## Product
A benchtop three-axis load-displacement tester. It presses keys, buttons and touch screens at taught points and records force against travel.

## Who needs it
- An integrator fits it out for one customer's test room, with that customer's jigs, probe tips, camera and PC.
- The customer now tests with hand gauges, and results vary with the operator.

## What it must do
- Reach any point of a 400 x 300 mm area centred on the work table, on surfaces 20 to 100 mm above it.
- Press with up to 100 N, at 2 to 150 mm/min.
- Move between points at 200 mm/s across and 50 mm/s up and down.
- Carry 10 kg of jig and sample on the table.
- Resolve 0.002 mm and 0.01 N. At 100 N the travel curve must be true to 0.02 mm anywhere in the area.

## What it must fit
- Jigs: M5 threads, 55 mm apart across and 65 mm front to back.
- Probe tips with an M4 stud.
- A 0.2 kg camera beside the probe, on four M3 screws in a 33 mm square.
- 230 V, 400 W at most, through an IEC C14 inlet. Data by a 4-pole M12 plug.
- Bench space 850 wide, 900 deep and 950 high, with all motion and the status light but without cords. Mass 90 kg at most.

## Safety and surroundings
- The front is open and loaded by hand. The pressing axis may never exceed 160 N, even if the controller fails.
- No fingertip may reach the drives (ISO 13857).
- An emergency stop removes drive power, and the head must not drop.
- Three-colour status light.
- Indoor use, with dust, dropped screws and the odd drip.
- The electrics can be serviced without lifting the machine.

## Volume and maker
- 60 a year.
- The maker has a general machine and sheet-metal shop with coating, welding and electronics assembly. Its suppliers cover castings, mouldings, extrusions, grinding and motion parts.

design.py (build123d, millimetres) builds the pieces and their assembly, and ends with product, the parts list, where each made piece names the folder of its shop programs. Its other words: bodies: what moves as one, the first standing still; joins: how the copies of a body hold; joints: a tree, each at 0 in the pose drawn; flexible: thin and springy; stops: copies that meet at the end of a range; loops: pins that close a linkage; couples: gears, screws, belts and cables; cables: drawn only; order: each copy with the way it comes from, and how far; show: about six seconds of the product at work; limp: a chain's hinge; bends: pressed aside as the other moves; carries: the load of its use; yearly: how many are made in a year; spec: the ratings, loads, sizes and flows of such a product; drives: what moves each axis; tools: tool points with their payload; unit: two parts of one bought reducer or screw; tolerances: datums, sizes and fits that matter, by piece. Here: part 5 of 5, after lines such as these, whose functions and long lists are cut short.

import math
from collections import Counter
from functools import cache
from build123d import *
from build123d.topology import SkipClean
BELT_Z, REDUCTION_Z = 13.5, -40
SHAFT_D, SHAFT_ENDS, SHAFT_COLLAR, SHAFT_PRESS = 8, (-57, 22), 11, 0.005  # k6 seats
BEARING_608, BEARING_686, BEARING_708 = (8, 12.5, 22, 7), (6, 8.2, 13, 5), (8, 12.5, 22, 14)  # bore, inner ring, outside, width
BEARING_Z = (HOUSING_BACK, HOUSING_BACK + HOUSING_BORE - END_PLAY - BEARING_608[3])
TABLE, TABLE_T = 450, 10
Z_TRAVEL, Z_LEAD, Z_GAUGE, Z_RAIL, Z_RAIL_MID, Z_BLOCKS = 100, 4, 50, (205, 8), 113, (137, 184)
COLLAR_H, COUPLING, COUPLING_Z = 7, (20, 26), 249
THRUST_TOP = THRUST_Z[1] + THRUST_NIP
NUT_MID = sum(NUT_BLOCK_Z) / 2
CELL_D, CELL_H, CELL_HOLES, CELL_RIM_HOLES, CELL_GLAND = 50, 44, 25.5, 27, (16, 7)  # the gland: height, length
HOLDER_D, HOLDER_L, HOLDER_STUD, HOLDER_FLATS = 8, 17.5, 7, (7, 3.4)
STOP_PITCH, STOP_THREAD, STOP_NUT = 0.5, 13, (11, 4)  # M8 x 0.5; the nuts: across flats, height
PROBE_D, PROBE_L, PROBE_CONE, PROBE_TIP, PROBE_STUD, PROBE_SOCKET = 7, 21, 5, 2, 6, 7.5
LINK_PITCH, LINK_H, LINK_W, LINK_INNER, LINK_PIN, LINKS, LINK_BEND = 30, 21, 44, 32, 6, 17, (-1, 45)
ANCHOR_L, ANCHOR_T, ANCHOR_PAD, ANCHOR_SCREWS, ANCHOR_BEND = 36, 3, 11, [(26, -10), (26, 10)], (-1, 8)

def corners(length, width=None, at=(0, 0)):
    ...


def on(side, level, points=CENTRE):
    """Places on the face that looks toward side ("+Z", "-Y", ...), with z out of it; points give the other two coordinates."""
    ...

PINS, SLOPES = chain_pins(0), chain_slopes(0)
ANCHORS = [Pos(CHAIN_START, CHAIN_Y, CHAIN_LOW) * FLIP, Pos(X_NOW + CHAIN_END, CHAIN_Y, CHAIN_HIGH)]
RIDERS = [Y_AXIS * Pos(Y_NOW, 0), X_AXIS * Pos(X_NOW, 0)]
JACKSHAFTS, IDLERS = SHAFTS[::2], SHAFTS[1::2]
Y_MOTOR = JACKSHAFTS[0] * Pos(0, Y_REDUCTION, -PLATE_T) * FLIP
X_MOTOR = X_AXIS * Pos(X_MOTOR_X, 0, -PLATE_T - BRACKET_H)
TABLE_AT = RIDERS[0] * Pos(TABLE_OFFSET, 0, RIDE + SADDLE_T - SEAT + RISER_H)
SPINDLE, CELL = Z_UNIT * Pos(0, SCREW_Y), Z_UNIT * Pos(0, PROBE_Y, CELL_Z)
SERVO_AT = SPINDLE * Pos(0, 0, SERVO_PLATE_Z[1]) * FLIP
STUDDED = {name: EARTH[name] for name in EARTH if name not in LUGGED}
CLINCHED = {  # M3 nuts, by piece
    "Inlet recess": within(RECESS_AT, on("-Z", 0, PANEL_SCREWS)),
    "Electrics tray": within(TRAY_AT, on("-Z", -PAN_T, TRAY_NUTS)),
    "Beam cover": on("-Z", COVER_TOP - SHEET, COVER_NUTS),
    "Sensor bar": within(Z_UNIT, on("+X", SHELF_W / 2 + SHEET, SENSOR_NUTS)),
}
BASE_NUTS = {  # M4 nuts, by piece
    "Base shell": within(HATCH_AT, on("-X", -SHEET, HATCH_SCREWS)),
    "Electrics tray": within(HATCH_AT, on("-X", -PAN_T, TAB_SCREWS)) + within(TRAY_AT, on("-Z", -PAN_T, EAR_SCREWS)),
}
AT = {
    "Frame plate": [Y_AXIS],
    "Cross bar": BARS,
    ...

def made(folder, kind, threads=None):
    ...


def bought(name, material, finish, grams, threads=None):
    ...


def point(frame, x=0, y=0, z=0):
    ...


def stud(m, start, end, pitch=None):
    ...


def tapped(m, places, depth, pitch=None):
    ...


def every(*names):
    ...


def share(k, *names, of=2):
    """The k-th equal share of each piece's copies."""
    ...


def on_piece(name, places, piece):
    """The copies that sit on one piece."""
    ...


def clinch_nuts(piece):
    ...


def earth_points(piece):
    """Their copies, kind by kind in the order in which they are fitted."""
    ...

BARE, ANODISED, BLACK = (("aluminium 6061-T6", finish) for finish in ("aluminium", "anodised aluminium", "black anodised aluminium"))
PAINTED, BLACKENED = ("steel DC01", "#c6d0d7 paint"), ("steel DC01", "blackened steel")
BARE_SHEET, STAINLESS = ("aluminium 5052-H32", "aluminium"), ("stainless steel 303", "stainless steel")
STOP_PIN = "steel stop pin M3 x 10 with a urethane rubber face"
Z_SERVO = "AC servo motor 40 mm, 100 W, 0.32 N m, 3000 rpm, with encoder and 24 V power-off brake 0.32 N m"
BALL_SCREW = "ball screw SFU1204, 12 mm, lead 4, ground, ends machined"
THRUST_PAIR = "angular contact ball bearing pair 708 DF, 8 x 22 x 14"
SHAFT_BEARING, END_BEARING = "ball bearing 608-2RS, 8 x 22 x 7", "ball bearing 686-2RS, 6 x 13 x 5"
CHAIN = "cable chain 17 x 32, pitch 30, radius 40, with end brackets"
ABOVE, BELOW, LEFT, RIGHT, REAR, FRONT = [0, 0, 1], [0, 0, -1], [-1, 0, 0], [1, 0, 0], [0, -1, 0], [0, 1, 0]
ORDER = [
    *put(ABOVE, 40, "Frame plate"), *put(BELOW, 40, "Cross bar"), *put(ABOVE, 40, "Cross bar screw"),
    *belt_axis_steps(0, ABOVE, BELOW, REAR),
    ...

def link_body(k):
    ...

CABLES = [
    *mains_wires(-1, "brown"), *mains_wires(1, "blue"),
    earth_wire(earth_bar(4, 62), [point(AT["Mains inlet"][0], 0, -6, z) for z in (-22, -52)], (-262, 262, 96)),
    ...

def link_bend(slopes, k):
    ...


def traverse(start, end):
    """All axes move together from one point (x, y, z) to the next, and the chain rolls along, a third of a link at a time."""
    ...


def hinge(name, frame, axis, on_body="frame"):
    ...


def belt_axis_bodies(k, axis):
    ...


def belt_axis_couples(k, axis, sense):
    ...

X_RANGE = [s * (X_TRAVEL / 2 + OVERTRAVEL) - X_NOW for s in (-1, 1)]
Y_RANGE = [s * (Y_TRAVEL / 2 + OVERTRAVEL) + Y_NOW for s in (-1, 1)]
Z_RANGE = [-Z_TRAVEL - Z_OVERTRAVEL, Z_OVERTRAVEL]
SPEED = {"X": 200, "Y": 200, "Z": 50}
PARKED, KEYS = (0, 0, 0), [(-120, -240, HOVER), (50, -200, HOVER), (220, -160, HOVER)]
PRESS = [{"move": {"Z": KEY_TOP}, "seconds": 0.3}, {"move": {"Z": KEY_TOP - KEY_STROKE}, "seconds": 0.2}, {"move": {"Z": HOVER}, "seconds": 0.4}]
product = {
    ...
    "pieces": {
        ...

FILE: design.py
        "Ball screw": bought(BALL_SCREW, "steel", "steel", 200, [stud(8, THRUST_TOP, COUPLING_Z - 1, 1)]),
        "Ball nut": bought(BALL_SCREW, "steel", "steel", 110),
        "Nut flange screw": {"bought": "ISO4762 M4x16"},
        "Thrust block": made("thrust_block", BARE),
        "Thrust block screw": {"bought": "ISO4762 M5x16"},
        "Thrust bearing inner": bought(THRUST_PAIR, "steel", "steel", 8),
        "Thrust bearing outer": bought(THRUST_PAIR, "steel", "steel", 16),
        "Thrust cap": made("thrust_cap", BARE),
        "Thrust cap screw, thread lock": {"bought": "ISO7380 M3x12"},
        "Thrust collar": bought("spacer ring 8 x 12 x 7", "steel", "steel", 3.4),
        "Lock nut, thread lock": {"bought": "ISO4035 M8x1"},
        "Coupling": bought("disc coupling 20 x 26, clamp hubs 8 and 8, 1 N m", "aluminium", "aluminium", 18),
        "Servo plate": made("servo_plate", BARE),
        "Servo plate screw": {"bought": "ISO4762 M4x16"},
        "Z motor": bought(Z_SERVO, "aluminium", "black paint", 610),
        "Z motor rotor": bought(Z_SERVO, "steel", "steel", 32),
        "Servo screw": {"bought": "ISO4762 M4x12"},
        "End plate": made("end_plate", ANODISED),
        "End plate screw": {"bought": "ISO4762 M4x12", "finish": "blackened steel"},
        "End bearing inner": bought(END_BEARING, "steel", "steel", 0.9),
        "End bearing outer": bought(END_BEARING, "steel", "steel", 1.9),
        "Z stop": bought(STOP_PIN, "steel", "blackened steel", 3.3, [stud(3, 0, -5)]),
        "Z buffer": bought(STOP_PIN, "rubber", "black rubber", 0.05),
        "Cell socket": bought("M8 panel socket, 4 poles, keyed, shielded", "brass", "nickel", 7, [stud(8, 0, 16, 1), stud(8, -2, -9, 1)]),
        "Cell socket nut": {"bought": "ISO4035 M8x1"},
        "Cell plug": bought("M8 angled plug, 4 poles, keyed, with coupling nut and cord grip", "brass", "black plastic", 8, tapped(8, on("+Z", -3), 6, 1)),
        "Z flag": made("z_flag", BLACKENED),
        "Z flag screw": {"bought": "ISO7380 M3x6"},
        "Sensor bar": made("sensor_bar", BLACKENED),
        "Sensor bar screw": {"bought": "ISO7380 M3x6"},
        "Z limit sensor": bought("optical slot sensor EE-SX674, 24 V NPN, home and limit switch", "PBT-GF30", "black plastic", 6),
        "Z sensor screw": {"bought": "ISO7380 M3x6"},
        "Cable tie": bought("cable tie 2.5 x 100", "PA6", "black plastic", 0.2),
        "Z housing": made("z_housing", PAINTED),
        "Z housing wall": made("z_housing_wall", PAINTED),
        "Z housing screw": {"bought": "ISO7380 M3x6"},
        "Chain post": made("chain_post", ANODISED),
        "Chain post screw": {"bought": "ISO4762 M5x16"},
        "Port grommet": bought("split strain-relief grommet 38 x 18 for six cables", "rubber", "black rubber", 11),
        "Chain spacer": made("chain_spacer", ANODISED),
        "Chain plate": made("chain_plate", ANODISED),
        "Chain plate screw": {"bought": "ISO10642 M4x20"},
        "Chain fixed end": bought(CHAIN, "PA6-GF30", "#20252b plastic", 11),
        "Chain link": bought(CHAIN, "PA6-GF30", "#20252b plastic", 12),
        "Chain moving end": bought(CHAIN, "PA6-GF30", "#20252b plastic", 11),
        "Chain screw": {"bought": "ISO7380 M3x8"},
        "Cell mount": made("cell_mount", BLACK),
        "Mount screw": {"bought": "ISO4762 M4x16"},
        "Load cell": bought("strain-gauge load cell 10 kgf, 2 mV/V, 350 ohm, 0.1 mm at full load, safe to 150%", "aluminium", "stainless steel", 190,
                        tapped(5, on("-Z", 0), HOLDER_STUD + 1) + tapped(3, on("-Z", 0, corners(CELL_RIM_HOLES)), 7) + tapped(4, on("+Z", CELL_H, corners(CELL_HOLES)), 9)),
        "Cell screw": {"bought": "ISO4762 M4x20", "finish": "stainless steel"},
        "Stop disc": made("stop_disc", ANODISED),
        "Disc screw": {"bought": "ISO4762 M3x8"},
        "Probe holder": made("probe_holder", STAINLESS, [stud(5, 1.5, HOLDER_STUD), stud(HOLDER_D, STOP_THREAD - HOLDER_L, -HOLDER_L, STOP_PITCH),
                                                         *tapped(4, on("-Z", -HOLDER_L), PROBE_SOCKET)]),
        "Stop nut": bought("fine hexagon nut M8 x 0.5, 11 across flats", "stainless steel", "stainless steel", 1.7, tapped(HOLDER_D, on("-Z", 0), STOP_NUT[1], STOP_PITCH)),
        "Probe": made("probe", STAINLESS, [stud(4, 1.5, PROBE_STUD)]),
        "Head adapter": made("head_adapter", ANODISED),
        "Cell guard": made("cell_guard", ANODISED),
        "Guard spacer": bought("spacer sleeve 3.2 x 6 x 6", "stainless steel", "stainless steel", 1),
        "Cell guard screw": {"bought": "ISO4762 M3x40"},
        "Bracket bar": made("bracket_bar", ANODISED),
        "Adapter screw": {"bought": "ISO4762 M4x25", "finish": "stainless steel"},
        "Bracket side": made("bracket_side", ANODISED),
        "Side screw": {"bought": "ISO4762 M3x10"},
        "Accessory screw": {"bought": "ISO4762 M4x6", "finish": "stainless steel"},
        "Accessory plate": made("accessory_plate", ("aluminium 5052-H32", "anodised aluminium")),
        "Accessory plate screw": {"bought": "ISO10642 M3x8"},
    },
    "bodies": {
        "frame": ["Frame plate-1"],
        "table": every("Y rail block", "Saddle", "Saddle screw", "Riser", "Riser screw", "Table", "Table screw")
        + share(0, "Belt clamp", "Clamp plate", "Sensor flag", "Clamp screw", "Clamp fixing screw, thread lock"),
        "carriage": every(
            "X rail block", "X carriage", "Carriage screw", "Z plate", "Z plate screw", "Tail screw", "Z rail", "Z rail screw", "Thrust block", "Thrust block screw",
            "Thrust bearing outer", "Thrust cap screw, thread lock", "Servo plate", "Servo plate screw", "Z motor", "Servo screw", "End plate", "End plate screw", "End bearing outer",
            "Z stop", "Z buffer", "Port grommet", "Sensor bar", "Sensor bar screw", "Z limit sensor", "Z sensor screw", "Z housing", "Z housing wall", "Z housing screw", "Chain post",
            "Chain post screw", "Chain spacer", "Chain plate", "Chain plate screw", "Chain moving end", "Thrust cap", "Cell socket", "Cell socket nut", "Cell plug", "Cable tie")
        + share(1, "Belt clamp", "Clamp plate", "Sensor flag", "Clamp screw", "Clamp fixing screw, thread lock", "Chain screw")
        + clinch_nuts("Sensor bar") + sum(earth_points("Z plate") + earth_points("Z housing"), []),
        "slide": every(
            "Z rail block", "Z slide", "Slide screw", "Nut housing", "Nut housing screw", "Ball nut", "Nut flange screw", "Z flag", "Z flag screw", "Cell mount",
            "Mount screw", "Load cell", "Cell screw", "Stop disc", "Disc screw", "Stop nut", "Probe holder", "Probe", "Head adapter", "Cell guard", "Guard spacer",
            "Cell guard screw", "Bracket bar", "Adapter screw", "Bracket side", "Side screw", "Accessory screw", "Accessory plate", "Accessory plate screw"),
        "Z screw": every("Ball screw", "Thrust bearing inner", "End bearing inner", "Thrust collar", "Lock nut, thread lock", "Coupling", "Z motor rotor"),
        **belt_axis_bodies(0, "Y"), **belt_axis_bodies(1, "X"),
        **{link_body(k): [f"Chain link-{k + 1}"] for k in range(LINKS)},
    },
    "joins": [
        ["Inlet recess-1", "Base shell-1", "weld"], ["Z housing wall-1", "Z housing-1", "weld"],  # TIG, before coating
        *[[copy, "Deck cover-1", "weld"] for copy in every("Deck rib")],  # stitched from below, before coating
        *[[copy, "Base shell-1", "weld"] for copy in every("Skirt lug")],  # from inside, with the bottom pan as their jig
        ["Mains switch-1", "Inlet panel-1", "snap"], ["Mains inlet-1", "Inlet panel-1", "snap"],
        *[[copy, "DIN rail-1", "snap"] for copy in every("Terminal block", "Safety relay", "Contactor")],
        ["Grommet-1", "Beam cover-1", "snap"], ["Port grommet-1", "Chain post-1", "snap"], ["Blanking plug-1", "Base shell-1", "snap"],
        # Studs, nuts and standoffs are self-clinching: the sheet flows into a groove and knurl that are drawn plain
        *[[copy, f"{piece}-1", "press"] for name, places in (("Earth stud", STUDDED), ("Clinch nut", CLINCHED), ("Base clinch nut", BASE_NUTS))
          for piece in places for copy in on_piece(name, places, piece)],
        *[[copy, mount, "press"] for k, mount in enumerate(every("Y motor plate", "X motor bracket")) for copy in share(k, "Motor clinch nut")],
        *[[copy, "Bottom pan-1", "press"] for copy in every("Tray standoff")],
        *[[copy, "Electrics tray-1", "press"] for copy in every("Board standoff")],
        *[[copy, column, "press"] for copy, column in zip(every("Column dowel"), every("Left column", "Right column"))],
        *[[copy, "Beam-1", "press"] for copy in every("Beam dowel")],
        *[[copy, f"Pulley shaft-{k // 2 + 1}", "press"] for k, copy in enumerate(every("Shaft bearing inner"))],
        ["End bearing inner-1", "Ball screw-1", "press"],
        ["Coupling-1", "Ball screw-1", "clamp"], ["Coupling-1", "Z motor rotor-1", "clamp"],
        *[[copy, "Sensor bar-1", "tie"] for copy in every("Cable tie")],
        ["Probe holder-1", "Load cell-1", "glue"],  # thread lock
    ],
    "joints": [
        {"name": "Y", "type": "slide", "on": "frame", "moves": "table", "at": point(RIDERS[0], z=BELT_Z), "axis": FRONT, "range": Y_RANGE},
        {"name": "X", "type": "slide", "on": "frame", "moves": "carriage", "at": point(RIDERS[1], z=BELT_Z), "axis": RIGHT, "range": X_RANGE},
        {"name": "Z", "type": "slide", "on": "carriage", "moves": "slide", "at": point(SPINDLE, z=NUT_MID), "axis": ABOVE, "range": Z_RANGE},
        hinge("Y jackshaft", JACKSHAFTS[0], ABOVE), hinge("Y idler", IDLERS[0], ABOVE), hinge("Y rotor", Y_MOTOR, ABOVE),
        hinge("X jackshaft", JACKSHAFTS[1], FRONT), hinge("X idler", IDLERS[1], FRONT), hinge("X rotor", X_MOTOR, FRONT),
        hinge("Z screw", SERVO_AT, ABOVE, "carriage"),
        *[{"name": f"chain pin {k + 1}", "type": "hinge", "on": link_body(k - 1), "moves": link_body(k), "at": point(AT["Chain link"][k]), "axis": FRONT,
           "range": [limit - link_bend(SLOPES, k) for limit in (LINK_BEND if k else ANCHOR_BEND)], "limp": k > 0} for k in range(LINKS)],
    ],

    "loops": [{"between": [link_body(LINKS - 1), "carriage"], "at": point(ANCHORS[1]), "axis": FRONT}],
    "couples": [
        *belt_axis_couples(0, "Y", 1), *belt_axis_couples(1, "X", -1),
        {"follows": "Z screw", "drive": "Z", "ratio": -360 / Z_LEAD, "between": ["Ball screw-1", "Ball nut-1"], "unit": True},
    ],
    "bends": [[lip, copy] for k, lip in enumerate(every("Dust lip")) for copy in share(k, "Riser", "Riser screw")],
    "stops": [
        {"joint": "Y", "at": Y_RANGE[0], "between": ["Saddle-1", "Buffer-1"]}, {"joint": "Y", "at": Y_RANGE[1], "between": ["Saddle-1", "Buffer-3"]},
        {"joint": "X", "at": X_RANGE[1], "between": ["X carriage-1", "Buffer-5"]}, {"joint": "X", "at": X_RANGE[0], "between": ["X carriage-1", "Buffer-7"]},
        {"joint": "Z", "at": Z_RANGE[0], "between": ["Z slide-1", "Z buffer-1"]}, {"joint": "Z", "at": Z_RANGE[1], "between": ["Z slide-1", "Z buffer-3"]},
    ],
    "drives": [  # X and Y: 30 mm a motor turn, 400 rpm; Z: 4 mm a turn
        {"joint": "Y", "by": ["Y motor-1", "Y motor rotor-1"], "rated": 100, "peak": 150, "speed": SPEED["Y"]},
        {"joint": "X", "by": ["X motor-1", "X motor rotor-1"], "rated": 120, "peak": 180, "speed": SPEED["X"]},
        {"joint": "Z", "by": ["Z motor-1", "Z motor rotor-1"], "rated": 400, "peak": 800, "speed": SPEED["Z"], "brake": True},
    ],
    "tools": [
        {"on": "Probe-1", "at": point(AT["Probe"][0], z=-PROBE_L), "payload_kg": 10},  # the cell's 10 kgf
        {"on": "Table-1", "at": point(TABLE_AT, z=TABLE_T), "payload_kg": 10},
    ],
    "carries": [{"on": ["Table-1"], "newtons": 200}, {"on": ["Probe-1"], "newtons": 100, "way": ABOVE}],
    "tolerances": {
        "Pulley shaft": {"features": [{"at": [SHAFT_D / 2, 0, z + BEARING_608[3] / 2], "size": "js6"} for z in BEARING_Z]},
    },
    "cables": CABLES,
    "order": ORDER,
    "show": [step for start, key in zip([PARKED, *KEYS], KEYS) for step in traverse(start, key) + PRESS] + traverse(KEYS[-1], PARKED),
    "spec": {"grams": 70000, "volts": 230, "watts": 400},
}
